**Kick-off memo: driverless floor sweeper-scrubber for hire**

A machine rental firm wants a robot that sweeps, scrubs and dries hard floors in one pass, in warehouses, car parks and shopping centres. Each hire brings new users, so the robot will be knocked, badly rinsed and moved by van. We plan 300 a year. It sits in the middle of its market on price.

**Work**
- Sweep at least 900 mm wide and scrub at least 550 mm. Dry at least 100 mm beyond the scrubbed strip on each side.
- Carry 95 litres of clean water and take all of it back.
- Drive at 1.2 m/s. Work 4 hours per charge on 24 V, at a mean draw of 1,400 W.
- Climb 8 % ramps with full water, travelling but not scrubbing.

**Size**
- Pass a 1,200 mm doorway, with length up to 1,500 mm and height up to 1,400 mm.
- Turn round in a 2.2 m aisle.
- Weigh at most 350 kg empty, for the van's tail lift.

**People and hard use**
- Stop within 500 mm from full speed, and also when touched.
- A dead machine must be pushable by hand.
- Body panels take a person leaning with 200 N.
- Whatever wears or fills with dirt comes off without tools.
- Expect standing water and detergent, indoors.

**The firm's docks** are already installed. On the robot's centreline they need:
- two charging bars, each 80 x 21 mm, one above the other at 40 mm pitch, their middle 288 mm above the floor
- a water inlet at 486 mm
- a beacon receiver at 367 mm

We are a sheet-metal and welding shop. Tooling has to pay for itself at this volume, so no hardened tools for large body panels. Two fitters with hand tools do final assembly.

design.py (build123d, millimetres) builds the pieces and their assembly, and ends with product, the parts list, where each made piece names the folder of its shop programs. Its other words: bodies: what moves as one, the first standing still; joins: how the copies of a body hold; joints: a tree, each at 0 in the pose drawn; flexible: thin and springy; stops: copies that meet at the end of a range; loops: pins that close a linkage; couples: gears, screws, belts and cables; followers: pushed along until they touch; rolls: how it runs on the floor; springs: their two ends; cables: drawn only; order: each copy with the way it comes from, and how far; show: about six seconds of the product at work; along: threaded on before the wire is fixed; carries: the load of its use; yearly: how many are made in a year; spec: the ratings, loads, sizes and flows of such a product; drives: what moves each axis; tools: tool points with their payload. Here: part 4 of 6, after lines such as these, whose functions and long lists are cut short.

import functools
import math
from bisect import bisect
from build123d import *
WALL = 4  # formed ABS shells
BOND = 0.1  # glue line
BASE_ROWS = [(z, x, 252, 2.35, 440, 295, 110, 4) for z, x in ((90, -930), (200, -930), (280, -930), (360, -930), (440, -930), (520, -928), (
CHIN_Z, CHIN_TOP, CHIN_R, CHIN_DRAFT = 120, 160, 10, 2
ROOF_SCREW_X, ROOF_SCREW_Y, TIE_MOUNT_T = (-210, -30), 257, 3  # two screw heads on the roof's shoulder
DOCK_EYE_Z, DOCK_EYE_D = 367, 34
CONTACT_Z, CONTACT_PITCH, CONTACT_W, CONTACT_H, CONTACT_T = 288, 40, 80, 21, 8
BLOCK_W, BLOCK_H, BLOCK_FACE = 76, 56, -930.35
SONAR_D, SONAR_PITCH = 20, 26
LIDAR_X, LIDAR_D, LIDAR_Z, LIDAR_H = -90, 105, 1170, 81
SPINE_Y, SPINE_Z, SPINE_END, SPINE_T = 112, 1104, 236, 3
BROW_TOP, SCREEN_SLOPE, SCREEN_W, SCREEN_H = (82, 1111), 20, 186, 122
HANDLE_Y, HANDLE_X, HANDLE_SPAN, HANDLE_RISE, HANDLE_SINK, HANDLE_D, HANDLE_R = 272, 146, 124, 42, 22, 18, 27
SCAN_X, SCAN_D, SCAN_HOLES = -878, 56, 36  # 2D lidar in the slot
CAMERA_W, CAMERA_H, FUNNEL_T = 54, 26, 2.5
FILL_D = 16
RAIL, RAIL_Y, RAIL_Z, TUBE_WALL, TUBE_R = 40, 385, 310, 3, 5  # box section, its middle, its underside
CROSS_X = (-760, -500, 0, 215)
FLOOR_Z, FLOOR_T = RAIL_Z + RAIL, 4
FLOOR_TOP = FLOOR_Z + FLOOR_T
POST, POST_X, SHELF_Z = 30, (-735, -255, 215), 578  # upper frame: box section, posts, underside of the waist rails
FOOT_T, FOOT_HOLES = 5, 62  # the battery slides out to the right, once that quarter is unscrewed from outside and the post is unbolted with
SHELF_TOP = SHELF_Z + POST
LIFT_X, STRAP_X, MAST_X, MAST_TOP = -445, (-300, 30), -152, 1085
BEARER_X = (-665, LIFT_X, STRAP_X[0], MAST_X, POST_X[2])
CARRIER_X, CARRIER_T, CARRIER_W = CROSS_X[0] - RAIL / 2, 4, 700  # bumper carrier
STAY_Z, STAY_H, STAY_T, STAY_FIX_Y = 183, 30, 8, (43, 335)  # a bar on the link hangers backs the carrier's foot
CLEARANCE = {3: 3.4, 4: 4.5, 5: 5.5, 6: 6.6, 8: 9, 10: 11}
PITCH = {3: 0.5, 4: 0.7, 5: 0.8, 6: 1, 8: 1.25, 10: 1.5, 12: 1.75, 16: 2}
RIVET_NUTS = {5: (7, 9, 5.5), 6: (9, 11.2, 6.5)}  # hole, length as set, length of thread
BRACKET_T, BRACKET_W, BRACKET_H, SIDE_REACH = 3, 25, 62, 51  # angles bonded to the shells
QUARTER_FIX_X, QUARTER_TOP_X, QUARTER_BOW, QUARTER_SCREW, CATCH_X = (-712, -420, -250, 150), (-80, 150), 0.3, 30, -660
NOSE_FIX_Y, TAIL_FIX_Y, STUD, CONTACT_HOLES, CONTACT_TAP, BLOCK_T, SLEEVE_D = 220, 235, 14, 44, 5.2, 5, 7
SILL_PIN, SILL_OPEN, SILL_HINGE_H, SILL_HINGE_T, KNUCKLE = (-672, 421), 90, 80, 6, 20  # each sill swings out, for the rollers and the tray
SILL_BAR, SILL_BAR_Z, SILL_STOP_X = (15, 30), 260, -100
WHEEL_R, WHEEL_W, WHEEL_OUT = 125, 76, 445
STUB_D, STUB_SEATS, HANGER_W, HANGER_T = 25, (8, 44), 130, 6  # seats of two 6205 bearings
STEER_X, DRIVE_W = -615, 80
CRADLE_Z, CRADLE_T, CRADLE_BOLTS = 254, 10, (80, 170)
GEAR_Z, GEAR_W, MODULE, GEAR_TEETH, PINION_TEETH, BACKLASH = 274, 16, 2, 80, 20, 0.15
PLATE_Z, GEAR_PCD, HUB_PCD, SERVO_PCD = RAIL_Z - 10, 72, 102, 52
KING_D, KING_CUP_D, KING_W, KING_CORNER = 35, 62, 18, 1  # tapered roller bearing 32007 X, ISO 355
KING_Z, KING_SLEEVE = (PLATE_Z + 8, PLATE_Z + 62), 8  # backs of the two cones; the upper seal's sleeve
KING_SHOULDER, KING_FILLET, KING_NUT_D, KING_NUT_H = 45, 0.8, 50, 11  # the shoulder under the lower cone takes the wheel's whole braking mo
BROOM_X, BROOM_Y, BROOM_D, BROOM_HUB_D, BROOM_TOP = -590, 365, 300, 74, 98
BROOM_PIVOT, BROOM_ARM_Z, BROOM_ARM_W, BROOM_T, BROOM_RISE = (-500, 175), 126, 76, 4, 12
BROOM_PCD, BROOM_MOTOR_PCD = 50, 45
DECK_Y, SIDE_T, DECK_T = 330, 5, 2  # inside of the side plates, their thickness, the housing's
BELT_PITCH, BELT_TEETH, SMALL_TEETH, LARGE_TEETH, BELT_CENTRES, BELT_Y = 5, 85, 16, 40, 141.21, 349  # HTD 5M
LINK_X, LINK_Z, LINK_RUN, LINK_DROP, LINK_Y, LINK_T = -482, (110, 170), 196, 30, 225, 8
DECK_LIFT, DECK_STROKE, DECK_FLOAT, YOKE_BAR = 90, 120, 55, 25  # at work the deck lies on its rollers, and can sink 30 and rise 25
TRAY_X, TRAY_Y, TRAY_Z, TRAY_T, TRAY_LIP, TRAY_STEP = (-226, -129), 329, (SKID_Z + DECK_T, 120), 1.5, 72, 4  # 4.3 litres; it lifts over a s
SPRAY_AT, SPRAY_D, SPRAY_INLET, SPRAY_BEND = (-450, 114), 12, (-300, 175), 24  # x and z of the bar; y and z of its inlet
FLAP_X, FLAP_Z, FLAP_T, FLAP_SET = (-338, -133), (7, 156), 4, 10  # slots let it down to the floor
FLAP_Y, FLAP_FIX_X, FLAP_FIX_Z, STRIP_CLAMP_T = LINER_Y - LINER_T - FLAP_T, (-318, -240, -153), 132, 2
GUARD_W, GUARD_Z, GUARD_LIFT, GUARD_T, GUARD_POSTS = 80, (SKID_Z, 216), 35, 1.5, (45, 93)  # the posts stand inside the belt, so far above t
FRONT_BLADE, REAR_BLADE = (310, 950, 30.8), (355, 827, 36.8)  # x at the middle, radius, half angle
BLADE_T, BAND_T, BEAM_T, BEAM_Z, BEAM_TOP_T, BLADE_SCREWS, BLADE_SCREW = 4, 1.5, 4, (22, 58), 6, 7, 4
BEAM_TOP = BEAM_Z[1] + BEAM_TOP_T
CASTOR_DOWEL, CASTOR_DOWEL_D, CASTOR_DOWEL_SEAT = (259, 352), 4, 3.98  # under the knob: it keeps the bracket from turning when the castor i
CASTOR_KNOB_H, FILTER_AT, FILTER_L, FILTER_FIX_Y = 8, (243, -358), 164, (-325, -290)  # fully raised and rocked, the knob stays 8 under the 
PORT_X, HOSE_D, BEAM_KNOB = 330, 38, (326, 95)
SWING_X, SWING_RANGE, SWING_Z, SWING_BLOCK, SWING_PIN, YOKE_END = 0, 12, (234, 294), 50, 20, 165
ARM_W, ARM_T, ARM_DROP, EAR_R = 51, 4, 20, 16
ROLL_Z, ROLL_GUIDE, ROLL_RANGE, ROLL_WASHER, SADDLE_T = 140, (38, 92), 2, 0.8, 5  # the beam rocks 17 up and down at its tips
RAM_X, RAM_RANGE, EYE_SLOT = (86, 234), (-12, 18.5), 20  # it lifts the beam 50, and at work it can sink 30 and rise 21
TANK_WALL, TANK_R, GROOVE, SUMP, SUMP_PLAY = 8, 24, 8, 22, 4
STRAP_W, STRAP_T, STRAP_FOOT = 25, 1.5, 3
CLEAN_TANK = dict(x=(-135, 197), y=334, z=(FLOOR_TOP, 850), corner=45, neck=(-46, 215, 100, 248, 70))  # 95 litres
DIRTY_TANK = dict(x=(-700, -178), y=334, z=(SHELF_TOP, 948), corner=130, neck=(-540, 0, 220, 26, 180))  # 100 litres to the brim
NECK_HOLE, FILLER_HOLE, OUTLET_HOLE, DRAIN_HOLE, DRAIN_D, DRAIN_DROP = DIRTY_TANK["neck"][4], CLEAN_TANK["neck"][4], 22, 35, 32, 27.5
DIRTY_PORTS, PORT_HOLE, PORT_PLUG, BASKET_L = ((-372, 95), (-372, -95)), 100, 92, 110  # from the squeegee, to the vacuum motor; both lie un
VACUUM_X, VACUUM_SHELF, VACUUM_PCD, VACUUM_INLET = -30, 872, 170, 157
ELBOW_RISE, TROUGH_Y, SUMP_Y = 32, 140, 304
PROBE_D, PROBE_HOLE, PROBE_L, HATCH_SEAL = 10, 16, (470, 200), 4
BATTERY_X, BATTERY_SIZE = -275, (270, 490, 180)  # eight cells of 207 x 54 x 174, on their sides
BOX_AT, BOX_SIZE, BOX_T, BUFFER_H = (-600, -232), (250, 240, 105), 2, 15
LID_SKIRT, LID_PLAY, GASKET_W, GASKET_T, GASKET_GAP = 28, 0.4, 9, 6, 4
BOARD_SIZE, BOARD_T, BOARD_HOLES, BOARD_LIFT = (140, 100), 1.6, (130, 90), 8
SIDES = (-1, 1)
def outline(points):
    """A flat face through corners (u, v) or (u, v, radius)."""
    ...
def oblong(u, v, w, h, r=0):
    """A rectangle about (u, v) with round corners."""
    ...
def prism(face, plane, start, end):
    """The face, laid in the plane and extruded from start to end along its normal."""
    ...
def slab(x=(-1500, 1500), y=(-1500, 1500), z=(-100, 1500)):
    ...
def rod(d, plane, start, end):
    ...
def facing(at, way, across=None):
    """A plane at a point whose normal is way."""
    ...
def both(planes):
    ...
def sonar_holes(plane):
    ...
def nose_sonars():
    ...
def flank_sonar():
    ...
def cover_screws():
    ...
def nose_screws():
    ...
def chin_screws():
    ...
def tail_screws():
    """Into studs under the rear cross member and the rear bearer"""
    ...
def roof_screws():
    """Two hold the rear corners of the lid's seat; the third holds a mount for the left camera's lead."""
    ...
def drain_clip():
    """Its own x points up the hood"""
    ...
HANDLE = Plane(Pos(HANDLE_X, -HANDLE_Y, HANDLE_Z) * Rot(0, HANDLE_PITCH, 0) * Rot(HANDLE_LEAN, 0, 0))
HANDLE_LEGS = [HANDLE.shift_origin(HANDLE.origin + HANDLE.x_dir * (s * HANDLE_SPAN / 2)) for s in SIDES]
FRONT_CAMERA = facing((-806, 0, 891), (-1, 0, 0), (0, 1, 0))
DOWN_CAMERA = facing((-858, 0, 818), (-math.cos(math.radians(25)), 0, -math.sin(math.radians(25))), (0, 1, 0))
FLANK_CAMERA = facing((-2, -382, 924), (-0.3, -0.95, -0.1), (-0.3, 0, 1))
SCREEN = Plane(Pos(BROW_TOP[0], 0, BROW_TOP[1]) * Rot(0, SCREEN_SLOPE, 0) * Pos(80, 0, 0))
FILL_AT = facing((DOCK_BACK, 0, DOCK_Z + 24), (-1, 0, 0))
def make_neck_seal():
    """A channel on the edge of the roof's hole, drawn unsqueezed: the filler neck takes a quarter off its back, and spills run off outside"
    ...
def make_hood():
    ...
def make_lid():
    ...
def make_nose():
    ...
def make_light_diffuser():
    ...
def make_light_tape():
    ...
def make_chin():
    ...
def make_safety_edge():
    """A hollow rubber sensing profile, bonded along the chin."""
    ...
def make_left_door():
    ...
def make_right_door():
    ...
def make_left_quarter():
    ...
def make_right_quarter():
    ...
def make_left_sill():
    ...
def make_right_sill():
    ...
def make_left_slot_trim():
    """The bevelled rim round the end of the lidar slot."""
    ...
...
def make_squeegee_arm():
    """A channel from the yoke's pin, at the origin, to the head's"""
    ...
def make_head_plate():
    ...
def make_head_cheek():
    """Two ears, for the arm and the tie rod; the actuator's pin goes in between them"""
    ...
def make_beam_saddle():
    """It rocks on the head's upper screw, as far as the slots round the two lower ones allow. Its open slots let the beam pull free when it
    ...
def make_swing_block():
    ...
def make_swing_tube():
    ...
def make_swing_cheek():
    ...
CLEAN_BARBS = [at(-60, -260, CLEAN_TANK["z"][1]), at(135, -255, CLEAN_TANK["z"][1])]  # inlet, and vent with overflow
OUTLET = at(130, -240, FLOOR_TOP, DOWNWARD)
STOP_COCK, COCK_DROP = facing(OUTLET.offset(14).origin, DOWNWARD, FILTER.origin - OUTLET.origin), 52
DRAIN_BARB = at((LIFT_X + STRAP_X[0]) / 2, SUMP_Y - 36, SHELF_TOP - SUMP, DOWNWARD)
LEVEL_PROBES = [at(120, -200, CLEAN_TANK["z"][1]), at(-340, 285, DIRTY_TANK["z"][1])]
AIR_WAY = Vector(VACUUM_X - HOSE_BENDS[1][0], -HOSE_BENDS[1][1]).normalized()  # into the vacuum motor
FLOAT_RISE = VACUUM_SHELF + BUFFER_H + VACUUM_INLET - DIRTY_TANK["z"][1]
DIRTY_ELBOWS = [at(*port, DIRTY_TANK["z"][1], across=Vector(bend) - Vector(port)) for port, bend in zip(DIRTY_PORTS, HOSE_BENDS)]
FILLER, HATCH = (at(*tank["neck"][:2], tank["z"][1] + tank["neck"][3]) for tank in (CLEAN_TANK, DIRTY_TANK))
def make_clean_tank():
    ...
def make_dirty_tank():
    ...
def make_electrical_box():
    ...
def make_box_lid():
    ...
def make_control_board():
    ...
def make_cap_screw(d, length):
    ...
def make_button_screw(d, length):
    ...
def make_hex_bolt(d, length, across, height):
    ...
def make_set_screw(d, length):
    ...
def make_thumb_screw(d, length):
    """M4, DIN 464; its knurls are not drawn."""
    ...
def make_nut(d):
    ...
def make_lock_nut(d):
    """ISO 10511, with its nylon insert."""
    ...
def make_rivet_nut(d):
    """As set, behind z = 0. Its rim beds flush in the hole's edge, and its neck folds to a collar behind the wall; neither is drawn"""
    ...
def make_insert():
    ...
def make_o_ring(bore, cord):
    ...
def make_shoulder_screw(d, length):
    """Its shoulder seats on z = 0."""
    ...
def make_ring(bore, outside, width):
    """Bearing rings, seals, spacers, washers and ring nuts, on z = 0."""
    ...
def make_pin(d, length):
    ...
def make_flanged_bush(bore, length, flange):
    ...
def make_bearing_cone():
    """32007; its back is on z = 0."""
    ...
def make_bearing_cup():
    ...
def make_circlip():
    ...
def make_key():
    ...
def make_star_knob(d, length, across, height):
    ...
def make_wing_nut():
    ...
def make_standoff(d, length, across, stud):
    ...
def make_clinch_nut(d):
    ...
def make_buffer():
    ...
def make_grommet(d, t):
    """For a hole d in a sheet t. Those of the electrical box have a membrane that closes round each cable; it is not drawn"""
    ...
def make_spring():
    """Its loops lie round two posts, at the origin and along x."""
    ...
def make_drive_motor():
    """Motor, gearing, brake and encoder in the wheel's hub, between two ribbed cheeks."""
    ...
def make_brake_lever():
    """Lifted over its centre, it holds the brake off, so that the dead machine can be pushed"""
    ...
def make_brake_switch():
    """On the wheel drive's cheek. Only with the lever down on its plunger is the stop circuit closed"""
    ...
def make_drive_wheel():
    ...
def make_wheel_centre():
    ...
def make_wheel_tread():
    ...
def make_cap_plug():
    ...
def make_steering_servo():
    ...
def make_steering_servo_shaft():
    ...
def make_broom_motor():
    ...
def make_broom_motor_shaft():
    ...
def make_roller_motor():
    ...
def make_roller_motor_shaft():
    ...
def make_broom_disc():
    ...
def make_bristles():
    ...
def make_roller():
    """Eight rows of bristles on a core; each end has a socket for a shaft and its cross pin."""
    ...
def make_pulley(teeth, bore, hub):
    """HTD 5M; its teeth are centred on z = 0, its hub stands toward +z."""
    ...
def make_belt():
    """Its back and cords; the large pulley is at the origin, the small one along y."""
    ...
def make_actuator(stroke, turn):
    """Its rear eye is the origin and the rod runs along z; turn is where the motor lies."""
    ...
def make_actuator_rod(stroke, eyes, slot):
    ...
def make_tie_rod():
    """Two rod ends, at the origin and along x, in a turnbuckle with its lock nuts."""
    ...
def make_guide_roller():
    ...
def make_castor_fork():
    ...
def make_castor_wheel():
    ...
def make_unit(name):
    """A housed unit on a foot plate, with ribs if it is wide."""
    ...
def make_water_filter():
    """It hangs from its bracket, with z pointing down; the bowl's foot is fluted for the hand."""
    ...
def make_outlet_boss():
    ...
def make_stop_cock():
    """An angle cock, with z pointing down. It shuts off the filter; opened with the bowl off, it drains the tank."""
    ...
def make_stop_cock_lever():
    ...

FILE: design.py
def make_filler_cap():
    """A vented bung, drawn unsqueezed; a tenth of a bar lifts it out."""
    r = FILLER_HOLE / 2
    with BuildPart() as cap:
        revolved([(0, 1), (r - 3, 1), (r - 3, -TANK_WALL), (r - 0.5, -TANK_WALL), (r + 0.4, 2 - TANK_WALL), (r + 0.4, 0), (r + 5, 0), (r + 5, 5, 2), (0, 5)])
        add(prism(oblong(0, 0, 50, 10, 5), Plane.XY, 5, 15))
    return cap.part


def tank_strap(tank):
    """Webbing between two steel end plates, drawn tight by its ratchet."""
    half, height = tank["y"], tank["z"][1] - tank["z"][0]
    arch = lambda by: outline([(-half - by, 0), (half + by, 0), (half + by, height + by, TANK_R + by), (-half - by, height + by, TANK_R + by)])
    with BuildPart() as strap:
        with BuildSketch(Plane.YZ):
            add(arch(STRAP_T))
            add(arch(0), mode=Mode.SUBTRACT)
        extrude(amount=STRAP_W / 2, both=True)
        add([slab((-STRAP_W / 2, STRAP_W / 2), sorted((s * half, s * (half + 28))), (0, STRAP_FOOT)) for s in SIDES])
        add(prism(oblong(0, 74 - half, 34, 90, 6), Plane.XY, height + STRAP_T, height + 22))
        drilled(CLEARANCE[6], [at(0, s * (half + 18), STRAP_FOOT) for s in SIDES], STRAP_FOOT)
    return strap.part


def make_dirty_strap():
    return tank_strap(DIRTY_TANK)


def make_clean_strap():
    return tank_strap(CLEAN_TANK)


def make_box_gasket():
    """Drawn unsqueezed, in the lid: the box's rim takes a third off it."""
    length, width, _ = BOX_SIZE
    with BuildPart() as gasket:
        with BuildSketch(Plane.XY.offset(BOX_T)):
            Rectangle(length, width)
            Rectangle(length - 2 * GASKET_W, width - 2 * GASKET_W, mode=Mode.SUBTRACT)
        extrude(amount=GASKET_T)
        chamfer(gasket.faces().sort_by(Axis.Z)[0].outer_wire().edges(), 1.2)
    return gasket.part


def make_battery():
    length, width, height = BATTERY_SIZE
    with BuildPart() as battery:
        add([prism(oblong(0, 0, length, width, 6), Plane.XY, 0, height), prism(oblong(0, 0, length - 40, width + 44, 4), Plane.XY, 0, 3)])
        add(slab((-130, -50), (-width / 2 - 22, -width / 2), (120, 160)))  # the 175 A service socket, behind the left door
        drilled(CLEARANCE[6], grid_of(length - 70, width + 22, 3), 3)
    return battery.part


def make_vacuum_motor():
    """Two-stage bypass motor, fan end up, with its inlet elbow and its tangential outlet."""
    with BuildPart() as motor:
        revolved([(0, 0), (44, 0), (44, 62), (72, 66, 4), (72, 135, 14), (0, 135)])
        with BuildSketch():
            Circle(44)
            with PolarLocations(VACUUM_PCD / 4, 3):
                SlotCenterToCenter(VACUUM_PCD / 2, 22)
        extrude(amount=3)
        add([rod(HOSE_D + 2, Plane.XY, 135, VACUUM_INLET + 21), rod(HOSE_D, at(0, 0, VACUUM_INLET, -AIR_WAY), 0, 45), rod(HOSE_D, at(0, -50, 88, (1, 0, 0)), 0, 95)])
        drilled(CLEARANCE[6], circle_of(3, VACUUM_PCD, 3), 3)
    return motor.part


def make_tank_elbow(rise):
    """It plugs into a seal in the tank's top, and lifts out with the cup that hangs under it."""
    r, spigot = PORT_PLUG / 2, at(0, 0, rise, (1, 0, 0))
    with BuildPart() as elbow:
        revolved([(0, -1), (r - 3, -1), (r - 3, -TANK_WALL), (r - 1, -TANK_WALL), (r, 2 - TANK_WALL), (r, 2), (r + 8, 2), (r + 8, 7), (22, 7), (22, rise + 24, 10), (0, rise + 24)])
        add(rod(HOSE_D, spigot, 0, 55))
        add([rod(HOSE_D - 5, Plane.XY, -1, rise + 18), rod(HOSE_D - 5, spigot, 0, 55)], mode=Mode.SUBTRACT)
    return elbow.part


@functools.cache
def make_basket():
    """A slotted cup that twists off its elbow: it catches litter, or holds the float ball and the demister's mesh."""
    r, floor = PORT_PLUG / 2 - 1, -TANK_WALL - BASKET_L
    with BuildPart() as basket:
        revolved([(0, floor), (r - 3, floor), (r, -TANK_WALL), (r - 2, -TANK_WALL), (r - 5, floor + 2), (0, floor + 2)])
        add([slab((r - 8, r + 1), (-1.5, 1.5), (floor + 8, -TANK_WALL - 8)).rotate(Axis.Z, 15 * k) for k in range(24)], mode=Mode.SUBTRACT)
    return basket.part


def make_drain_elbow():
    """z points down."""
    r, spigot = DRAIN_HOLE / 2, at(0, 0, DRAIN_DROP, (1, 0, 0))
    with BuildPart() as elbow:
        revolved([(0, -TANK_WALL), (r - 0.1, -TANK_WALL), (r - 0.1, 0), (r + 7, 0), (r + 7, 4), (r, 4), (r, DRAIN_DROP + r, 1), (0, DRAIN_DROP + r)])
        add(rod(DRAIN_D, spigot, 0, 45))
        add([rod(DRAIN_D - 3, Plane.XY, -TANK_WALL, DRAIN_DROP + r - 3), rod(DRAIN_D - 4, spigot, 0, 45)], mode=Mode.SUBTRACT)
    return elbow.part


CUFF = at(0, 0, 30, (1, 0, 0))  # the drain hose's end, in its clip


def make_drain_clip():
    with BuildPart() as clip:
        add([rod(50, CUFF, -9, 9), slab((-9, 9), (-9, 9), (0, 9))])
        add([rod(44, CUFF, -9, 9), slab(z=(CUFF.origin.Z + 11, 100)), rod(11, Plane.XY, 4, 12), rod(CLEARANCE[5], Plane.XY, 0, 4)], mode=Mode.SUBTRACT)
    return clip.part


def make_tie_mount():
    """A saddle for a cable tie, beside its screw"""
    with BuildPart() as mount:
        add([prism(oblong(0, 4, 10, 18, 1), Plane.XY, 0, TIE_MOUNT_T), slab((-4, 4), (7, 13), (0, 7))])
        add([rod(CLEARANCE[4], Plane.XY, 0, TIE_MOUNT_T), slab((-2.5, 2.5), z=(TIE_MOUNT_T, 5))], mode=Mode.SUBTRACT)
    return mount.part


def make_drain_cuff():
    """Its plug holds the vacuum; unclipped, lowered and opened, it empties the tank."""
    with BuildPart() as cuff:
        revolved([(19, -55), (22, -55), (22, 9), (25, 9), (25, 42, 3), (8, 42), (8, 56, 3), (0, 56), (0, 30), (16, 30), (16, -20), (19, -20)])
    return cuff.part


@functools.cache
def make_barb(d, length):
    with BuildPart() as barb:
        revolved([(d / 2 - 3, -TANK_WALL), (d / 2 - 0.1, -TANK_WALL), (d / 2 - 0.1, 0), (d / 2 + 7, 0), (d / 2 + 7, 4), (d / 2 - 1.5, 4), (d / 2 - 1.5, length), (d / 2 - 3, length)])
    return barb.part


def make_level_probe(length):
    with BuildPart() as probe:
        revolved([(0, -length), (PROBE_D / 2, -length, 2), (PROBE_D / 2, 2), (15, 2), (15, 18, 2), (0, 18)])
    return probe.part


@functools.cache
def make_tank_seal(stem, hole, flange):
    """Drawn unsqueezed: stem and hole take a fifth off its wall."""
    bore, outside = stem / 2 - 0.3, hole / 2 + 0.5
    with BuildPart() as seal:
        revolved([(bore, 2), (flange / 2, 2), (flange / 2, 0), (outside, 0), (outside, 1 - TANK_WALL), (outside - 1, -TANK_WALL), (bore, -TANK_WALL)])
    return seal.part


def make_hatch():
    r = NECK_HOLE / 2
    seat = r - 0.8 * HATCH_SEAL
    with BuildPart() as hatch:
        revolved([(0, 1), (seat - 3, 1), (seat - 3, -14), (r - 2, -14), (r - 0.5, -TANK_WALL - 2), (r - 0.5, -TANK_WALL), (seat, -TANK_WALL), (seat, 0), (r + 9, 0), (r + 9, 6, 3), (0, 6)])
        add(prism(oblong(0, 0, 110, 14, 7), Plane.XY, 6, 24))
    return hatch.part


def make_hatch_seal():
    """Drawn unsqueezed: the neck takes 20% off it."""
    seat = NECK_HOLE / 2 - 0.8 * HATCH_SEAL
    with BuildPart() as seal:
        revolved([(seat, -1), (seat + HATCH_SEAL, -1, 1.9), (seat + HATCH_SEAL, 1 - TANK_WALL, 1.9), (seat, 1 - TANK_WALL)])
    return seal.part


def make_spray_plug():
    with BuildPart() as plug:
        revolved([(0, -10), (4, -10), (4.54, -8), (4.54, 0), (6, 0), (6, 3, 1), (0, 3)])
    return plug.part


def make_hinge_leaf(side):
    """Half of a torque hinge, open flat on z = 0; the half at -x carries the pin."""
    pin = at(0, 0, 7, (0, 1, 0))
    with BuildPart() as leaf:
        add(prism(oblong(side * 16.25, 0, 17.5, 50, 2), Plane.XY, 0, 4))
        for start, end in ([(-25, -10.1), (10.1, 25)] if side < 0 else [(-10, 10)]):
            add([rod(13, pin, start, end), slab(sorted((0, side * 10)), (start, end), (1, 4))])
        add(rod(6 if side < 0 else 6.04, pin, -25, 25), mode=Mode.ADD if side < 0 else Mode.SUBTRACT)
        drilled(CLEARANCE[4], [at(side * 16, y, 4) for y in (-15, 15)], 4)
    return leaf.part


# ================================================================ sensors and controls
def make_lidar():
    r = LIDAR_D / 2
    with BuildPart() as lidar:
        revolved([(0, 0), (r, 0), (r, 19), (r - 6, 19), (r - 6, LIDAR_H - 19), (r, LIDAR_H - 19), (r, LIDAR_H, 2), (0, LIDAR_H)])
        drilled(6, [at(p.origin.X - LIDAR_X, 0, 0, DOWNWARD) for p in LIDAR_SCREWS], 10)
    return lidar.part


def make_lidar_window():
    return make_ring(LIDAR_D - 12, LIDAR_D - 2, LIDAR_H - 38)


def make_scanner():
    with BuildPart() as scanner:
        revolved([(0, 0), (SCAN_D / 2, 0), (SCAN_D / 2, 9, 2), (SCAN_D / 2 - 4, 9), (SCAN_D / 2 - 4, 44, 3), (0, 44)])
        drilled(4, [at(0, p.origin.Y, 0, DOWNWARD) for p in SCAN_SCREWS], 8)
    return scanner.part


@functools.cache
def make_camera():
    with BuildPart() as camera:
        add(prism(oblong(0, 0, CAMERA_W + 2, CAMERA_H + 1, 4), Plane.XY, -22, 0))
        drilled(9, [at(x, 0, 0) for x in (-16, 0, 16)], 0.8)
    return camera.part


@functools.cache
def make_sonar():
    with BuildPart() as sonar:
        with BuildSketch():
            SlotCenterToCenter(SONAR_PITCH, SONAR_D + 8)
        extrude(amount=2)
        add([rod(SONAR_D - 0.1, p, -20, 0) for p in sonar_holes(Plane.XY)])
        drilled(SONAR_D - 1, sonar_holes(at(0, 0, 2)), 1.5)
    return sonar.part


@functools.cache
def make_sonar_can():
    return make_ring(SONAR_D - 5, SONAR_D - 1, 2)


def make_docking_eye():
    with BuildPart() as eye:
        revolved([(0, -26), (DOCK_EYE_D / 2 - 0.1, -26), (DOCK_EYE_D / 2 - 0.1, 0, 1), (0, 0)])
    return eye.part


def make_fill_coupling():
    with BuildPart() as coupling:
        revolved([(4, -36), (6.5, -36), (6.5, -16), (FILL_D / 2, -16), (FILL_D / 2, 0), (12, 0), (12, 7, 2), (6, 7), (4, 2)])
    return coupling.part


def make_screen():
    with BuildPart() as screen:
        add([prism(oblong(0, 0, SCREEN_H, SCREEN_W, 6), Plane.XY, 0, 4), prism(oblong(0, 0, SCREEN_H - 34, SCREEN_W - 20, 4), Plane.XY, -24, 0)])
        add(prism(oblong(0, 0, 87, 155), Plane.XY, 3.5, 4), mode=Mode.SUBTRACT)
    return screen.part


@functools.cache
def make_panel_switch():
    """The body of a 22 mm control, with its collar and contacts."""
    with BuildPart() as body:
        revolved([(0, -47), (10, -47), (10, -14), (11, -14), (11, 0), (14.75, 0), (14.75, 7, 1.5), (8.1, 7), (8.1, -8), (0, -8)])
    return body.part


def make_stop_head():
    with BuildPart() as head:
        revolved([(0, -4), (8, -4), (8, 13), (20, 13, 1), (20, 22, 4), (0, 25)])
    return head.part


def make_key_barrel():
    with BuildPart() as barrel:
        add(rod(16.2, Plane.XY, -8, 7.5))
        add(slab((-4, 4), (-1, 1), (2, 8)), mode=Mode.SUBTRACT)
    return barrel.part


def placed(piece, places):
    return [place.location * piece for place in places]


if __name__ == "__main__":
    assembly = Compound(children=[
        *placed(make_side_rail(), [at(0, s * RAIL_Y, RAIL_Z + RAIL / 2) for s in SIDES]),  # Side rail
        *placed(make_front_cross_member(), [at(CROSS_X[0], 0, RAIL_Z + RAIL / 2)]),  # Front cross member
        *placed(make_cross_member(), [at(x, 0, RAIL_Z + RAIL / 2) for x in CROSS_X[1:3]]),  # Cross member
        *placed(make_rear_cross_member(), [at(CROSS_X[3], 0, RAIL_Z + RAIL / 2)]),  # Rear cross member
        Location() * make_floor(),  # Floor-1
        *placed(make_post(), [at(x, s * RAIL_Y, FLOOR_TOP) for x in POST_X[::2] for s in SIDES]),  # Post
        *placed(make_door_post(), sunk(POST_FEET[:2], -FOOT_T)),  # Door post
        *placed(make_post_foot(), POST_FEET),  # Post foot
        *placed(make_button_screw(6, 20), POST_SCREWS),  # Post screw
        *placed(make_waist_rail(), [at(0, s * RAIL_Y, SHELF_Z + POST / 2) for s in SIDES]),  # Waist rail
        *placed(make_bearer(), [at(x, 0, SHELF_Z + POST / 2) for x in BEARER_X]),  # Bearer
        *placed(make_mast(), [at(MAST_X, 0, SHELF_TOP)]),  # Mast
        *placed(make_axle_hanger(), AXLES),  # Axle hanger
        Location() * make_steering_plate(),  # Steering plate-1
        *placed(make_link_hanger(), either_side(LINK_Y - SIDE_T, SIDE_T)),  # Link hanger
        *placed(make_bumper_stay(), [at(CARRIER_X + STAY_T / 2, 0, STAY_Z)]),  # Bumper stay
        *placed(make_broom_hanger(), BROOMS),  # Broom hanger
        Location() * make_swing_plate(),  # Swing plate-1
        *placed(make_lug(), lug_pair(DECK_EYES[0], (0, 0, 1)) + lug_pair(RAM_EYES[0], (0, 0, 1))),  # Lug
        *placed(make_hinge_tab(), DOOR_HINGES),  # Hinge tab
        *placed(make_nose_stud(), [facing(p.offset(-WALL - BOND).origin, p.z_dir) for p in nose_screws()]),  # Nose stud
        *placed(make_tail_stud(), sunk(tail_screws(), WALL + BOND)),  # Tail stud
        *placed(make_sill_hinge(), SILL_HINGES),  # Sill hinge
        *placed(make_sill_stop(), [at(SILL_STOP_X, p.origin.Y - p.z_dir.Y * POST / 2, RAIL_Z, DOWNWARD) for p in SILL_CATCHES]),  # Sill stop
        *placed(make_rivet_nut(6), seats(rivet_nuts())),  # Rivet nut
        *placed(make_rivet_nut(5), SPRING_SEATS),  # Small rivet nut
        *placed(make_clinch_nut(3), seats(clinch_nuts(3))),  # Board nut
        *placed(make_clinch_nut(4), seats(clinch_nuts(4))),  # Box nut
        *placed(make_clinch_nut(5), seats(clinch_nuts(5))),  # Small clinch nut
        *placed(make_clinch_nut(6), seats(clinch_nuts(6))),  # Clinch nut
        *placed(make_drive_motor(), [STEER]),  # Drive motor
        *placed(make_drive_wheel(), [at(STEER_X, 0, WHEEL_R, (0, 1, 0))]),  # Drive wheel
        *placed(make_brake_lever(), within([STEER], [RELEASE])),  # Brake lever
        *placed(make_brake_switch(), within([STEER], [RELEASE])),  # Brake switch
        *placed(make_cradle(), [at(STEER_X, 0, CRADLE_Z)]),  # Cradle
        *placed(make_hex_bolt(10, 30, 16, 6.4), DRIVE_BOLTS),  # Drive bolt
        *placed(make_spindle(), [STEER]),  # Spindle
        *placed(make_steering_gear(), [at(STEER_X, 0, GEAR_Z)]),  # Steering gear
        *placed(make_cap_screw(8, 35), GEAR_SCREWS),  # Gear screw
        *placed(make_cap_screw(8, 10), STEER_STOPS + SWING_STOPS),  # Stop screw
        *placed(make_steering_hub(), [STEER]),  # Steering hub
        *placed(make_cap_screw(8, 20), HUB_SCREWS),  # Hub screw
        *placed(make_bearing_cone(), KING_BEARINGS),  # Bearing cone
        *placed(make_bearing_cup(), KING_BEARINGS),  # Bearing cup
        *placed(make_ring(KING_SHOULDER, KING_CUP_D, 7), [at(STEER_X, 0, z + 0.5) for z in (PLATE_Z, KING_Z[1])]),  # Spindle seal
        *placed(make_ring(KING_D, KING_SHOULDER, KING_SLEEVE), [at(STEER_X, 0, KING_Z[1])]),  # Seal sleeve
        *placed(make_ring(KING_D, KING_NUT_D, KING_NUT_H), [at(STEER_X, 0, HUB_TOP)]),  # Spindle nut
        *placed(make_steering_servo(), turned_over([SERVO])),  # Steering servo
        *placed(make_steering_servo_shaft(), [facing(SERVO.origin, DOWNWARD, PINION.x_dir)]),  # Steering servo shaft
        *placed(make_cap_screw(5, 20), SERVO_SCREWS),  # Servo screw
        *placed(make_steering_pinion(), [PINION]),  # Steering pinion
        *placed(make_set_screw(5, 8), within([PINION], [PINION_SCREW])),  # Pinion set screw
        *placed(make_stub_axle(), AXLES),  # Stub axle
        *placed(make_nut(20), turned_over(AXLES, HANGER_T) + sunk(AXLES, -STUB_END)),  # Axle nut
        *placed(make_wheel_centre(), AXLES),  # Wheel centre
        *placed(make_wheel_tread(), AXLES),  # Wheel tread
        *placed(make_ring(25, 33.6, 15), WHEEL_BEARINGS),  # Wheel bearing inner ring
        *placed(make_ring(33.8, 52, 15), WHEEL_BEARINGS),  # Wheel bearing outer ring
        *placed(make_ring(25.2, 32, STUB_SEATS[1] - STUB_SEATS[0] - 15), sunk(AXLES, -STUB_SEATS[0] - 15)),  # Wheel spacer
        *placed(make_o_ring(63, 2), sunk(AXLES, -CAP_RING)),  # Cap ring
        *placed(make_wheel_cap(), WHEEL_CAPS),  # Wheel cap
        *placed(make_cap_plug(), WHEEL_CAPS),  # Cap plug
        *placed(make_broom_arm(), BROOMS),  # Broom arm
        *placed(make_shoulder_screw(10, 10), within(BROOMS, BROOM_PINS) + LINK_PINS + ARM_PINS + TIE_PINS),  # Pivot screw
        *placed(make_nut(8), turned_over(within(BROOMS, BROOM_PINS), BROOM_T) + turned_over(LINK_PINS + ARM_PINS + TIE_PINS, SIDE_T)),  # Pivot nut
        *placed(make_hex_bolt(8, 20, 13, 5.3), within(BROOMS, [BROOM_ADJUSTER.offset(11)])),  # Height screw
        *placed(make_nut(8), within(BROOMS, [BROOM_ADJUSTER])),  # Height nut
        *placed(make_broom_motor(), BROOM_MOTORS),  # Broom motor
        *placed(make_broom_motor_shaft(), BROOM_MOTORS),  # Broom motor shaft
        *placed(make_button_screw(5, 12), within(BROOM_MOTORS, circle_of(4, BROOM_MOTOR_PCD, BROOM_T, turn=45))),  # Broom motor screw
        *placed(make_broom_hub(), BROOMS),  # Broom hub
        *placed(make_set_screw(5, 8), within(BROOMS, [BROOM_SET_SCREW])),  # Broom set screw
        *placed(make_broom_disc(), BROOMS),  # Broom
        *placed(make_bristles(), BROOMS),  # Bristles
        *placed(make_star_knob(5, 20, 25, 16), within(BROOMS, turned_over(circle_of(3, BROOM_PCD, BROOM_TOP, turn=60), 12))),  # Broom knob
        *placed(make_deck_housing(), [DECK]),  # Deck housing
        *placed(make_tray_shelf(), on_deck([TRAY])),  # Tray shelf
        *placed(make_drive_side(), on_deck([upright(DECK_Y + SIDE_T)])),  # Drive side
        *placed(make_idler_side(), on_deck([upright(-DECK_Y)])),  # Idler side
        *placed(make_idler_plate(), on_deck(IDLE_ENDS)),  # Idler plate
        *placed(make_deck_horn(), on_deck(either_side(LINK_Y - SIDE_T, SIDE_T))),  # Deck horn
        *placed(make_lifting_bar(), on_deck([at(LIFT_X, SIDE_T - LINK_Y, YOKE_BAR_Z + YOKE_BAR / 2, (0, 1, 0))])),  # Lifting bar
        *placed(make_deck_lug(), lug_pair(DECK_EYES[1], DOWNWARD)),  # Deck lug
        *placed(make_spray_bar(), on_deck([at(SPRAY_AT[0], 0, SPRAY_AT[1])])),  # Spray bar
        *placed(make_spray_plug(), on_deck([at(SPRAY_AT[0], DECK_Y + 12, SPRAY_AT[1], (0, 1, 0))])),  # Spray plug
        *placed(make_pin(6, 12), on_deck(IDLER_DOWELS)),  # Idler dowel
        *placed(make_star_knob(6, 12, 32, 20), on_deck(within([TRAY], [TRAY_KNOB]))),  # Tray knob
        *placed(make_star_knob(5, 10, 25, 16), on_deck(IDLER_KNOBS)),  # Idler knob
        *placed(make_roller_housing(), on_deck(DRIVE_ENDS + IDLE_ENDS)),  # Roller housing
        *placed(make_button_screw(5, 16), on_deck(HOUSING_SCREWS)),  # Housing screw
        *placed(make_ring(15, 20.4, 9), on_deck(ROLLER_BEARINGS)),  # Roller bearing inner ring
        *placed(make_ring(20.6, 32, 9), on_deck(ROLLER_BEARINGS)),  # Roller bearing outer ring
        *placed(make_drive_shaft(), on_deck(DRIVE_ENDS)),  # Drive shaft
        *placed(make_idler_shaft(), on_deck(IDLE_ENDS)),  # Idler shaft
        *placed(make_pin(6, 36), on_deck(within(DRIVE_ENDS + IDLE_ENDS, [CROSS_PIN]))),  # Cross pin
        *placed(make_circlip(), on_deck(sunk(DRIVE_ENDS + IDLE_ENDS, -0.05))),  # Circlip
        *placed(make_key(), on_deck(DRIVE_ENDS)),  # Key
        *placed(make_roller(), on_deck(sunk(DRIVE_ENDS, DECK_Y + SIDE_T / 2))),  # Roller
        *placed(make_roller_motor(), on_deck(ROLLER_MOTORS)),  # Roller motor
        *placed(make_roller_motor_shaft(), on_deck(ROLLER_MOTORS)),  # Roller motor shaft
        *placed(make_button_screw(5, 16), on_deck(ROLLER_MOTOR_SCREWS)),  # Roller motor screw
        *placed(make_pulley(SMALL_TEETH, 10, 20), on_deck(SMALL_PULLEYS)),  # Small pulley
        *placed(make_pulley(LARGE_TEETH, 15, 40), on_deck(LARGE_PULLEYS)),  # Large pulley
        *placed(make_set_screw(4, 6), on_deck(within(SMALL_PULLEYS, [at(10, 0, 14, (1, 0, 0))]) + within(LARGE_PULLEYS, [at(15.5, 0, 14, (1, 0, 0))]))),  # Pulley set screw
        *placed(make_belt(), on_deck(LARGE_PULLEYS)),  # Belt
        *placed(make_tray(), on_deck([TRAY])),  # Tray
        *placed(make_clinch_nut(6), on_deck(within([TRAY], turned_over([TRAY_KNOB], TRAY_T)))),  # Tray nut
        *placed(make_standoff(5, GUARD_LIFT, 8, 8), on_deck(GUARD_FEET)),  # Guard post
        *placed(make_belt_guard(), on_deck(DRIVE_ENDS)),  # Belt guard
        *placed(make_button_screw(5, 8), on_deck(sunk(GUARD_FEET, -GUARD_LIFT - GUARD_T))),  # Guard screw

        *placed(make_flap(), either_side(FLAP_Y, FLAP_T)),  # Flap
        *placed(make_flap_strip(), either_side(FLAP_Y - STRIP_CLAMP_T, STRIP_CLAMP_T)),  # Flap strip
        *placed(make_star_knob(5, 10, 25, 16), FLAP_KNOBS),  # Flap knob
        *placed(make_deck_link(), LINKS),  # Deck link
        *placed(make_flanged_bush(10, 9, 18), LINK_PINS + SILL_BUSHES),  # Link bush
        *placed(make_actuator(DECK_STROKE, -90), [DECK_RAM]),  # Deck actuator
        *placed(make_actuator_rod(DECK_STROKE, DECK_EYES, 0), [DECK_RAM]),  # Deck actuator rod
        *placed(make_actuator(50, 90), [SQUEEGEE_RAM]),  # Squeegee actuator
        *placed(make_actuator_rod(50, RAM_EYES, EYE_SLOT), [SQUEEGEE_RAM]),  # Squeegee actuator rod
        *placed(make_shoulder_screw(6, 30), EYE_PINS),  # Eye pin
        *placed(make_lock_nut(5), turned_over(EYE_PINS)),  # Eye nut
        *placed(make_shoulder_screw(20, 60), [at(SWING_X, 0, SWING_Z[1], DOWNWARD)]),  # Swing pin
        *placed(make_swing_block(), [at(SWING_X, 0, SWING_Z[0] + 1)]),  # Swing block
        *placed(make_flanged_bush(SWING_PIN, 20, 30), [at(SWING_X, 0, SWING_Z[0]), at(SWING_X, 0, SWING_Z[1] - 0.5, DOWNWARD)]),  # Swing bush
        *placed(make_swing_tube(), [at(0, 0, YOKE_Z + RAIL / 2)]),  # Swing tube
        *placed(make_swing_cheek(), either_side(RAIL / 2, SIDE_T)),  # Swing cheek
        *placed(make_ring(5.3, 10, 1), SPRING_SEATS),  # Post washer
        *placed(make_shoulder_screw(6, 12), sunk(SPRING_SEATS, -1)),  # Spring post
        *placed(make_spring(), SPRINGS),  # Centring spring
        *placed(make_squeegee_arm(), [ARM]),  # Squeegee arm
        *placed(make_tie_rod(), [TIE]),  # Tie rod
        Location() * make_head_plate(),  # Head plate-1
        *placed(make_head_cheek(), either_side(RAIL / 2, SIDE_T)),  # Head cheek
        *placed(make_head_lug(), lug_pair(RAM_EYES[1], (1, 0, 0))),  # Head lug
        *placed(make_ring(10.2, 22, ROLL_WASHER), ROLL_SCREWS),  # Roll washer
        *placed(make_shoulder_screw(10, 6), ROLL_SCREWS),  # Roll screw
        Location() * make_beam_saddle(),  # Beam saddle-1
        Location() * make_beam_top(),  # Beam top-1
        Location() * make_front_wall(),  # Front wall-1
        Location() * make_rear_wall(),  # Rear wall-1
        *placed(make_suction_port(), [at(PORT_X, 0, BEAM_TOP)]),  # Suction port
        Location() * make_front_blade(),  # Front blade-1
        Location() * make_rear_blade(),  # Rear blade-1
        Location() * make_front_band(),  # Front band-1
        Location() * make_rear_band(),  # Rear band-1
        *placed(make_thumb_screw(BLADE_SCREW, 10), blade_screws(FRONT_BLADE) + blade_screws(REAR_BLADE)),  # Blade screw
        *placed(make_star_knob(6, 12, 36, 14), BEAM_KNOBS),  # Beam knob
        *placed(make_star_knob(6, 12, 36, CASTOR_KNOB_H), CASTOR_KNOBS),  # Castor knob
        *placed(make_guide_roller(), GUIDES),  # Guide roller
        *placed(make_shoulder_screw(10, 25), GUIDES),  # Guide pin
        *placed(make_nut(8), turned_over(GUIDES, BEAM_TOP_T)),  # Guide nut
        *placed(make_pin(CASTOR_DOWEL_D, BEAM_TOP_T + ARM_T), CASTOR_DOWELS),  # Castor dowel
        *placed(make_castor_bracket(), [at(0, 0, BEAM_TOP + ARM_T / 2, (0, 0, s)) for s in SIDES]),  # Castor bracket
        *placed(make_castor_fork(), CASTORS),  # Castor fork
        *placed(make_castor_wheel(), within(CASTORS, [at(0, 0, CASTOR_Z, (0, 1, 0))])),  # Castor wheel
        *placed(make_wing_nut(), CASTOR_NUTS),  # Castor nut
        *placed(make_nut(6), turned_over(CASTOR_NUTS, ARM_T)),  # Setting nut
        Location() * make_clean_tank(),  # Clean tank-1
        Location() * make_dirty_tank(),  # Dirty tank-1
        *placed(make_clean_strap(), [at(STRAP_X[1], 0, FLOOR_TOP)]),  # Clean strap
        *placed(make_dirty_strap(), [at(STRAP_X[0], 0, SHELF_TOP)]),  # Dirty strap
        *placed(make_button_screw(6, 16), STRAP_SCREWS),  # Strap screw
        *placed(make_barb(16, 34), CLEAN_BARBS),  # Water barb
        *placed(make_filler_cap(), [FILLER]),  # Filler cap
        *placed(make_outlet_boss(), [OUTLET]),  # Outlet boss
        *placed(make_stop_cock(), [STOP_COCK]),  # Stop cock
        *placed(make_stop_cock_lever(), [STOP_COCK]),  # Stop cock lever
        *placed(make_drain_elbow(), [DRAIN_BARB]),  # Drain barb
        *placed(make_drain_clip(), [drain_clip()]),  # Drain clip
        *placed(make_button_screw(5, 16), [drain_clip().offset(4)]),  # Clip screw
        *placed(make_lock_nut(5), turned_over([drain_clip()], WALL + BOND)),  # Clip nut
        *placed(make_drain_cuff(), within([drain_clip()], [CUFF])),  # Drain cuff
        *placed(make_tank_seal(PORT_PLUG, PORT_HOLE, 112), DIRTY_ELBOWS),  # Port seal
        *placed(make_tank_elbow(ELBOW_RISE), DIRTY_ELBOWS[:1]),  # Strainer elbow
        *placed(make_basket(), DIRTY_ELBOWS[:1]),  # Strainer basket
        *placed(make_tank_elbow(FLOAT_RISE), DIRTY_ELBOWS[1:]),  # Float elbow
        *placed(make_basket(), DIRTY_ELBOWS[1:]),  # Float cage
        *placed(make_level_probe(PROBE_L[0]), [LEVEL_PROBES[0]]),  # Clean probe
        *placed(make_level_probe(PROBE_L[1]), [LEVEL_PROBES[1]]),  # Dirty probe
        *placed(make_tank_seal(PROBE_D, PROBE_HOLE, 24), LEVEL_PROBES),  # Probe seal
        *placed(make_hatch(), [HATCH]),  # Tank hatch
        *placed(make_hatch_seal(), [HATCH]),  # Hatch seal
        Location() * make_vacuum_shelf(),  # Vacuum shelf-1
        *placed(make_button_screw(6, 16), MAST_SCREWS),  # Mast screw
        *placed(make_buffer(), VACUUM_FEET + sunk(within([BOX], BOX_FEET), BUFFER_H)),  # Buffer
        *placed(make_vacuum_motor(), [at(VACUUM_X, 0, VACUUM_SHELF + BUFFER_H)]),  # Vacuum motor
        *placed(make_button_screw(6, 8), sunk(VACUUM_FEET, -BUFFER_H - 3) + sunk(within([BOX], BOX_FEET), -BOX_T)),  # Buffer screw
        *placed(make_water_filter(), [FILTER]),  # Water filter
        *placed(make_button_screw(6, 16), FILTER_SCREWS),  # Filter screw
        *placed(make_battery(), [at(BATTERY_X, 0, FLOOR_TOP)]),  # Battery
        *placed(make_cap_screw(6, 12), BATTERY_SCREWS),  # Battery screw
        *placed(make_unit("Computer"), UNITS["Computer"][3]),  # Computer
        *placed(make_unit("Traction controller"), UNITS["Traction controller"][3]),  # Traction controller
        *placed(make_unit("Roller controller"), UNITS["Roller controller"][3]),  # Roller controller
        *placed(make_unit("Pump"), UNITS["Pump"][3]),  # Pump
        *placed(make_unit("Water valve"), UNITS["Water valve"][3]),  # Water valve
        *placed(make_button_screw(5, 10), feet(UNITS)),  # Unit screw
        *placed(make_electrical_box(), [BOX]),  # Electrical box
        *placed(make_box_lid(), within([BOX], [BOX_LID])),  # Box lid
        *placed(make_box_gasket(), within([BOX], [BOX_LID])),  # Box gasket
        *placed(make_grommet(40, BOX_T), within([BOX], BOX_GROMMETS)),  # Grommet
        *placed(make_grommet(40, FLOOR_T), FLOOR_HOLES),  # Floor grommet
        *placed(make_grommet(20, FLOOR_T), SMALL_HOLES + [TAIL_GROMMET]),  # Small grommet
        *placed(make_unit("Main fuse"), within([BOX], BOX_UNITS["Main fuse"][3])),  # Main fuse
        *placed(make_unit("Contactor"), within([BOX], BOX_UNITS["Contactor"][3])),  # Contactor
        *placed(make_unit("Power relay"), within([BOX], BOX_UNITS["Power relay"][3])),  # Power relay
        *placed(make_unit("Charge diode"), within([BOX], BOX_UNITS["Charge diode"][3])),  # Charge diode
        *placed(make_unit("Converter"), within([BOX], BOX_UNITS["Converter"][3])),  # Converter
        *placed(make_unit("Safety relay"), within([BOX], BOX_UNITS["Safety relay"][3])),  # Safety relay
        *placed(make_unit("Fuse block"), within([BOX], BOX_UNITS["Fuse block"][3])),  # Fuse block
        *placed(make_button_screw(4, 8), within([BOX], feet(BOX_UNITS) + BOX_LID_SCREWS)),  # Box screw
        *placed(make_standoff(3, BOARD_LIFT, 5.5, 5), within([BOX], sunk(BOARD_POSTS, BOARD_LIFT))),  # Board post
        *placed(make_control_board(), within([BOX], [BOARD])),  # Control board
        *placed(make_button_screw(3, 6), within([BOX], sunk(BOARD_POSTS, -BOARD_T))),  # Board screw
        Location() * make_lidar_bracket(),  # Lidar bracket-1
        *placed(make_lidar(), [at(LIDAR_X, 0, LIDAR_Z)]),  # Lidar
        *placed(make_lidar_window(), [at(LIDAR_X, 0, LIDAR_Z + 19)]),  # Lidar window
        *placed(make_button_screw(6, 12), LIDAR_SCREWS),  # Lidar screw
        Location() * make_bumper_carrier(),  # Bumper carrier-1
        *placed(make_chin_tab(), chin_tabs()),  # Chin tab
        *placed(make_button_screw(6, 16), CARRIER_SCREWS + STAY_SCREWS),  # Carrier screw
        Location() * make_chin(),  # Chin-1
        *placed(make_button_screw(5, 12), chin_screws() + CHIN_TOP_SCREWS),  # Chin screw
        Location() * make_safety_edge(),  # Safety edge-1
        *placed(make_scanner(), [at(SCAN_X, 0, CHIN_TOP - WALL), REAR_SCAN]),  # Scanner
        *placed(make_button_screw(4, 10), SCAN_SCREWS + REAR_SCAN_SCREWS),  # Scanner screw
        Location() * make_scanner_bracket(),  # Scanner bracket-1
        *placed(make_button_screw(5, 16), turned_over(REAR_SCAN_BOLTS, BRACKET_T + WALL)),  # Scanner bolt
        *placed(make_lock_nut(5), REAR_SCAN_BOLTS),  # Scanner nut
        Location() * make_nose(),  # Nose-1
        *placed(make_button_screw(5, 12), nose_screws()),  # Nose screw
        Location() * make_light_diffuser(),  # Light diffuser-1
        Location() * make_light_tape(),  # Light tape-1
        Location() * make_dock_cup(),  # Dock cup-1
        *placed(make_fill_coupling(), [FILL_AT]),  # Fill coupling
        *placed(make_nut(16), turned_over([FILL_AT], 3)),  # Coupling nut
        *placed(make_docking_eye(), [at(BASE_ROWS[0][1], 0, DOCK_EYE_Z, (-1, 0, 0))]),  # Docking eye
        *placed(make_contact_block(), [at(BLOCK_FACE + BLOCK_T, 0, CONTACT_Z, (-1, 0, 0))]),  # Contact block
        *placed(make_contact_backing(), [at(BLOCK_FACE + 2 * BLOCK_T, 0, CONTACT_Z, (-1, 0, 0))]),  # Contact backing
        *placed(make_contact(), CONTACTS),  # Contact
        *placed(make_ring(4.3, SLEEVE_D, 2 * BLOCK_T), CONTACT_SLEEVES),  # Contact sleeve
        *placed(make_ring(4.3, 12, 2), sunk(CONTACT_SLEEVES, -2 * BLOCK_T)),  # Contact washer
        *placed(make_button_screw(4, 16), CONTACT_SCREWS),  # Contact screw
        *placed(make_sonar(), nose_sonars() + both([flank_sonar()])),  # Sonar
        *placed(make_sonar_can(), [h.offset(0.5) for p in nose_sonars() + both([flank_sonar()]) for h in sonar_holes(p)]),  # Sonar can
        *placed(make_side_bracket(), side_brackets()),  # Side bracket
        *placed(make_quarter_bracket(), quarter_brackets()),  # Quarter bracket
        *placed(make_button_screw(6, 16), side_bracket_screws() + nose_bracket_screws()),  # Bracket screw
        Location() * make_left_quarter(),  # Left quarter-1
        Location() * make_right_quarter(),  # Right quarter-1
        *placed(make_button_screw(5, 12), quarter_screws()),  # Quarter screw
        Location() * make_left_sill(),  # Left sill-1
        Location() * make_right_sill(),  # Right sill-1
        Location() * make_left_slot_trim(),  # Left slot trim-1
        Location() * make_right_slot_trim(),  # Right slot trim-1
        Location() * make_left_liner(),  # Left liner-1
        Location() * make_right_liner(),  # Right liner-1
        *placed(make_sill_bar(), [at(0, s * (SILL_BAR_IN + SILL_BAR[0] / 2), SILL_BAR_Z) for s in SIDES]),  # Sill bar
        *placed(make_sill_knuckle(), SILL_HINGES),  # Sill knuckle
        *placed(make_shoulder_screw(10, SILL_HINGE_H), SILL_PINS),  # Sill pin
        *placed(make_nut(8), turned_over(SILL_PINS)),  # Sill nut
        Location() * make_left_door(),  # Left door-1
        Location() * make_right_door(),  # Right door-1
        Location() * make_tail(),  # Tail-1
        *placed(make_button_screw(5, 12), tail_screws()),  # Tail screw
        *placed(make_door_hinge(), DOOR_HINGES),  # Door hinge
        *placed(make_shoulder_screw(6, 4), sunk(DOOR_HINGES, 1.5)),  # Door pin
        *placed(make_pin(20, 6), CATCHES + SILL_CATCHES),  # Door magnet
        *placed(make_door_strike(), sunk(CATCHES, -6)),  # Door strike
        Location() * make_hood(),  # Hood-1
        Location() * make_neck_seal(),  # Neck seal-1
        *placed(make_front_hood_bracket(), hood_brackets()[:2]),  # Front hood bracket
        *placed(make_rear_hood_bracket(), hood_brackets()[2:]),  # Rear hood bracket
        *placed(make_button_screw(6, 16), hood_screws()),  # Hood screw
        Location() * make_nose_panel(),  # Nose panel-1
        Location() * make_left_frame(),  # Left frame-1
        Location() * make_right_frame(),  # Right frame-1
        Location() * make_left_cover(),  # Left cover-1
        Location() * make_right_cover(),  # Right cover-1
        Location() * make_left_handle_block(),  # Left handle block-1
        Location() * make_right_handle_block(),  # Right handle block-1
        *placed(make_insert(), cover_inserts()),  # Cover insert
        *placed(make_button_screw(4, 8), both(cover_screws())),  # Cover screw
        *placed(make_camera(), sunk([FRONT_CAMERA, DOWN_CAMERA, *both([FLANK_CAMERA])], FUNNEL_T + 0.1)),  # Camera
        *placed(make_handle(), both([HANDLE])),  # Handle
        *placed(make_ring(8.4, 24, 2), turned_over(both(HANDLE_LEGS), HANDLE_SINK + 8)),  # Handle washer
        *placed(make_cap_screw(8, 20), turned_over(both(HANDLE_LEGS), HANDLE_SINK + 10)),  # Handle screw
        Location() * make_turret(),  # Turret-1
        *placed(make_screen(), [SCREEN]),  # Screen
        *placed(make_panel_switch(), PANEL_SWITCHES[:1]),  # Stop button
        *placed(make_stop_head(), PANEL_SWITCHES[:1]),  # Stop button head
        *placed(make_panel_switch(), PANEL_SWITCHES[1:]),  # Key switch
        *placed(make_key_barrel(), PANEL_SWITCHES[1:]),  # Key switch barrel
        *placed(make_nut(22), turned_over(PANEL_SWITCHES, SPINE_T)),  # Panel nut
        Location() * make_lid(),  # Lid-1
        Location() * make_lid_grip(),  # Lid grip-1
        Location() * make_lid_rest(),  # Lid rest-1
        *placed(make_tie_mount(), [tie_mount()]),  # Tie mount
        *placed(make_button_screw(4, 16), sunk(roof_screws(), -BOND)),  # Roof screw
        *placed(make_lock_nut(4), turned_over(roof_screws()[:2], 2 * (WALL + BOND)) + [tie_mount().offset(TIE_MOUNT_T)]),  # Roof nut
        *placed(make_hinge_leaf(-1), lid_hinges()),  # Fixed leaf
        *placed(make_hinge_leaf(1), lid_hinges()),  # Moving leaf
        *placed(make_button_screw(4, 20), lid_hinge_screws(-1) + lid_hinge_screws(1)),  # Hinge screw
        *placed(make_lock_nut(4), lid_hinge_nuts()),  # Hinge nut
    ])


# ================================================================ product
WHITE, CHARCOAL, FRAME_PAINT, RED = "#e4e8eb paint", "#343436 paint", "#18181a paint", "#c8202a plastic"
CLINCH_NAMES = {3: "Board nut", 4: "Box nut", 5: "Small clinch nut", 6: "Clinch nut"}
ABOVE, BELOW, AHEAD, BEHIND, LEFT, RIGHT = (0, 0, 1), (0, 0, -1), (-1, 0, 0), (1, 0, 0), (0, -1, 0), (0, 1, 0)


def listed(vector):
    return [round(v, 4) + 0 for v in vector]


def copies(text):
    """'Floor, Post 2-3' gives Floor-1, Post-2 and Post-3."""
    names = []
    for item in text.split(", "):
        name, _, numbers = item.rpartition(" ") if item[-1].isdigit() else (item, "", "1")
        first, _, last = numbers.partition("-")
        names += [name] if name[0] == "@" else [f"{name}-{k}" for k in range(int(first), int(last or first) + 1)]
    return names


def stud(d, length, plane=Plane.XY, pitch=None):
    return {"male": True, "d": d, "pitch": pitch or PITCH[d], "from": listed(plane.origin), "to": listed(plane.offset(-length).origin)}


def sockets(d, planes, depth, pitch=None):
    return [{**stud(d, depth, p, pitch), "male": False} for p in planes]


def rivet_thread(d):
    _, length, thread = RIVET_NUTS[d]
    return sockets(d, [at(0, 0, thread - length)], thread)


def joined(how, these, those):
    """Each of these with the next of those, which come round again if they are fewer."""
    return [[a, copies(those)[k % len(copies(those))], how] for k, a in enumerate(copies(these))]


def hinge(name, on, moves, plane, **more):
    return {"name": name, "type": "hinge", "on": on, "moves": moves, "at": listed(plane.origin), "axis": listed(plane.z_dir), **more}


def slide(name, on, moves, point, way, **more):
    return {"name": name, "type": "slide", "on": on, "moves": moves, "at": listed(point), "axis": listed(way), **more}


def put(text, way=None, travel=60, **more):
    return {"put": copies(text), **({"from": listed(way), "travel": travel} if way else {}), **more}


def steered(text, *moves):
    return {"put": copies(text), "path": [list(move) for move in moves]}


def driven(name, planes, first=1, travel=40):
    """Steps for fasteners: those that point the same way go in together."""
    ways = {}
    for k, plane in enumerate(planes):
        ways.setdefault(tuple(listed(plane.z_dir)), []).append(f"{name}-{first + k}")
    return [{"put": names, "from": list(way), "travel": travel} for way, names in ways.items()]


def round_corner(name, planes, outs, lift):
    """Steps for fasteners that come in from outside, then turn into their holes."""
    ways = {}
    for k, (plane, out) in enumerate(zip(planes, outs)):
        ways.setdefault((*listed(plane.z_dir * lift), *out), []).append(f"{name}-{k + 1}")
    return [{"put": names, "path": [list(way[:3]), [100 * v for v in way[3:]]]} for way, names in ways.items()]


def flank_of(plane):
    return LEFT if plane.origin.Y < 0 else RIGHT


def clinched(*sheets):
    """Steps that press the nuts into these sheets."""
    ways = {}
    for d, name in CLINCH_NAMES.items():
        for k, (sheet, plane) in enumerate(clinch_nuts(d)):
            if sheet in sheets:
                ways.setdefault(tuple(listed(plane.z_dir)), []).append(f"{name}-{k + 1}")
    return [{"put": names, "from": list(way), "travel": 8} for way, names in ways.items()]


def group(name, way, travel, *steps):
    return [{"group": name, "steps": list(steps)}, put("@" + name, way, travel)]


def pivots(first, planes):
    return driven("Pivot screw", planes, first, 30) + driven("Pivot nut", turned_over(planes), first, 10)


def per_side(make):
    """What make(k, side, Side, out) gives for the left, k = 1, and for the right, k = 2."""
    return [item for k, side, out in ((1, "left", LEFT), (2, "right", RIGHT)) for item in make(k, side, side.title(), out)]


def per_roller(make):
    return [item for k, name in ((1, "front roller"), (2, "rear roller")) for item in make(k, name)]


def span(k, count, before=0):
    """The numbers of the k-th set of count copies."""
    return f"{before + count * (k - 1) + 1}-{before + count * k}"


def under_rail(name, k):
    """The copies along a quarter's lower edge; k: 1 left, 2 right."""
    return ", ".join(f"{name} {2 * n + k}" for n in range(len(QUARTER_FIX_X)))


def bearing(name, k):
    return f"{name} bearing inner ring {k}, {name} bearing outer ring {k}"


def cartridge(k, shaft, out):
    """A roller's shaft in its housing."""
    return group(f"bearing {k} set", tuple(-v for v in out), 70, put(f"Roller housing {k}"), put(bearing("Roller", 2 * k - 1), out, 30), put(bearing("Roller", 2 * k), out, 30),
                 put(shaft, tuple(-v for v in out), 70), put(f"Circlip {k}", BEHIND, 20), put(f"Cross pin {k}", ABOVE, 40))


def roller_drive(k, name):
    """A roller's bearing, motor, belt and guard, on the side from which it is driven."""
    out, keyed = DRIVE_ENDS[k - 1].z_dir, DRIVE_ENDS[k - 1].x_dir
    return [*cartridge(k, f"Drive shaft {k}", out), put(f"Housing screw {span(k, 3)}", out), put(f"Key {k}", keyed, 10), put(f"Roller motor {k}, Roller motor shaft {k}", -out, 45),
            put(f"Roller motor screw {span(k, 4)}", out), put(f"Small pulley {k}, Large pulley {k}", out), put(f"Pulley set screw {k}, Pulley set screw {k + 2}", keyed, 20),
            put(f"Belt {k}", in_place="wound"), put(f"Guard post {span(k, 2)}", out), put(f"Belt guard {k}", out), put(f"Guard screw {span(k, 2)}", out)]


def roller_idler(k, name):
    """A roller, and the plate that carries its free end."""
    out = IDLE_ENDS[k - 1].z_dir
    return [put(f"Roller {k}", out, 780), *group(f"{name} idler", out, 120, put(f"Idler plate {k}"), *cartridge(k + 2, f"Idler shaft {k}", out), put(f"Housing screw {span(k + 2, 3)}", out)),
            put(f"Idler knob {span(k, 2)}", out, 120)]


BODIES = {
    "frame": copies("Floor"),
    "steering": copies("Drive motor, Brake switch, Cradle, Drive bolt 1-4, Spindle, Steering gear, Gear screw 1-6, Stop screw 1, Bearing cone 1-2, Seal sleeve, Spindle nut"),
    "drive wheel": copies("Drive wheel"), "brake lever": copies("Brake lever"),
    "steering pinion": copies("Steering servo shaft, Steering pinion, Pinion set screw"),

    **dict(per_side(lambda k, side, Side, out: [
        (f"{side} wheel", copies(f"Wheel centre {k}, Wheel tread {k}, Wheel bearing outer ring {span(k, 2)}, Cap ring {k}, Wheel cap {k}, Cap plug {k}")),
        (f"{side} broom arm", copies(f"Broom arm {k}, Pivot screw {span(k, 2)}, Pivot nut {span(k, 2)}, Broom motor {k}, Broom motor screw {span(k, 4)}")),
        (f"{side} broom", copies(f"Broom motor shaft {k}, Broom hub {k}, Broom set screw {k}, Broom {k}, Bristles {k}, Broom knob {span(k, 3)}")),
        (f"{side} lower link", copies(f"Deck link {k}, Link bush {k}, Link bush {k + 4}")),
        (f"{side} upper link", copies(f"Deck link {k + 2}, Link bush {k + 2}, Link bush {k + 6}")),
        (f"{side} guide roller", copies(f"Guide roller {k}")),
        (f"{side} castor", copies(f"Castor wheel {k}")),
        (f"{side} sill", copies(f"{Side} sill, {Side} slot trim, {Side} liner, Sill bar {k}, Sill knuckle {k}, Link bush {span(k, 2, 8)}, Flap {k}, Flap strip {k}, Flap knob {span(k, 3)}")),
        (f"{side} door", copies(f"{Side} door, Door hinge {span(k, 2)}, Door strike {k}"))])),
    "deck": copies("Deck housing, Tray shelf, Drive side, Idler side, Idler plate 1-2, Deck horn 1-2, Lifting bar, Deck lug 1-2, Spray bar, Spray plug, Idler dowel 1-4, Idler knob 1-4, Roller housing 1-4, "
                   "Housing screw 1-12, Roller bearing outer ring 1-8, Roller motor 1-2, Roller motor screw 1-8, Belt 1-2, Tray, Tray nut, Tray knob, Guard post 1-4, Belt guard 1-2, Guard screw 1-4, "
                   "Pivot screw 9-12, Pivot nut 9-12"),
    **dict(per_roller(lambda k, name: [
        (name, copies(f"Roller {k}, Drive shaft {k}, Idler shaft {k}, Key {k}, Large pulley {k}, Pulley set screw {k + 2}, Cross pin {k}, Cross pin {k + 2}, Circlip {k}, Circlip {k + 2}, "
                      f"Roller bearing inner ring {span(k, 2)}, Roller bearing inner ring {span(k + 2, 2)}")),
        (f"{name} rotor", copies(f"Roller motor shaft {k}, Small pulley {k}, Pulley set screw {k}"))])),
    "deck actuator": copies("Deck actuator"), "deck rod": copies("Deck actuator rod"), "deck float pin": copies("Eye pin 2, Eye nut 2"),
    "swing yoke": copies("Swing block, Swing bush 1-2, Swing tube, Swing cheek 1-2, Lug 3-4, Small rivet nut 1, Post washer 1, Spring post 1, Pivot screw 13-14, Pivot nut 13-14, "
                         "Pivot screw 17, Pivot nut 17, Eye pin 3, Eye nut 3"),
    "squeegee arm": copies("Squeegee arm"), "tie rod": copies("Tie rod"),
    "squeegee head": copies("Head plate, Head cheek 1-2, Head lug 1-2, Pivot screw 15-16, Pivot nut 15-16, Pivot screw 18, Pivot nut 18, Roll screw 1-3, Roll washer 1-3"),
    "squeegee": copies("Beam saddle, Beam top, Front wall, Rear wall, Suction port, Front blade, Rear blade, Front band, Rear band, "
                       f"Blade screw 1-{2 * BLADE_SCREWS}, Beam knob 1-2, Castor knob 1-2, Guide pin 1-2, Guide nut 1-2, Castor bracket 1-2, Castor dowel 1-2, Castor fork 1-2, Castor nut 1-4, Setting nut 1-4"),
    "squeegee actuator": copies("Squeegee actuator"), "squeegee rod": copies("Squeegee actuator rod"), "squeegee float pin": copies("Eye pin 4, Eye nut 4"),
    "lid": copies("Lid, Lid grip, Moving leaf 1-2, Hinge screw 5-8, Hinge nut 5-8"),
    "stop button": copies("Stop button head"), "key": copies("Key switch barrel"), "stop cock": copies("Stop cock lever")}
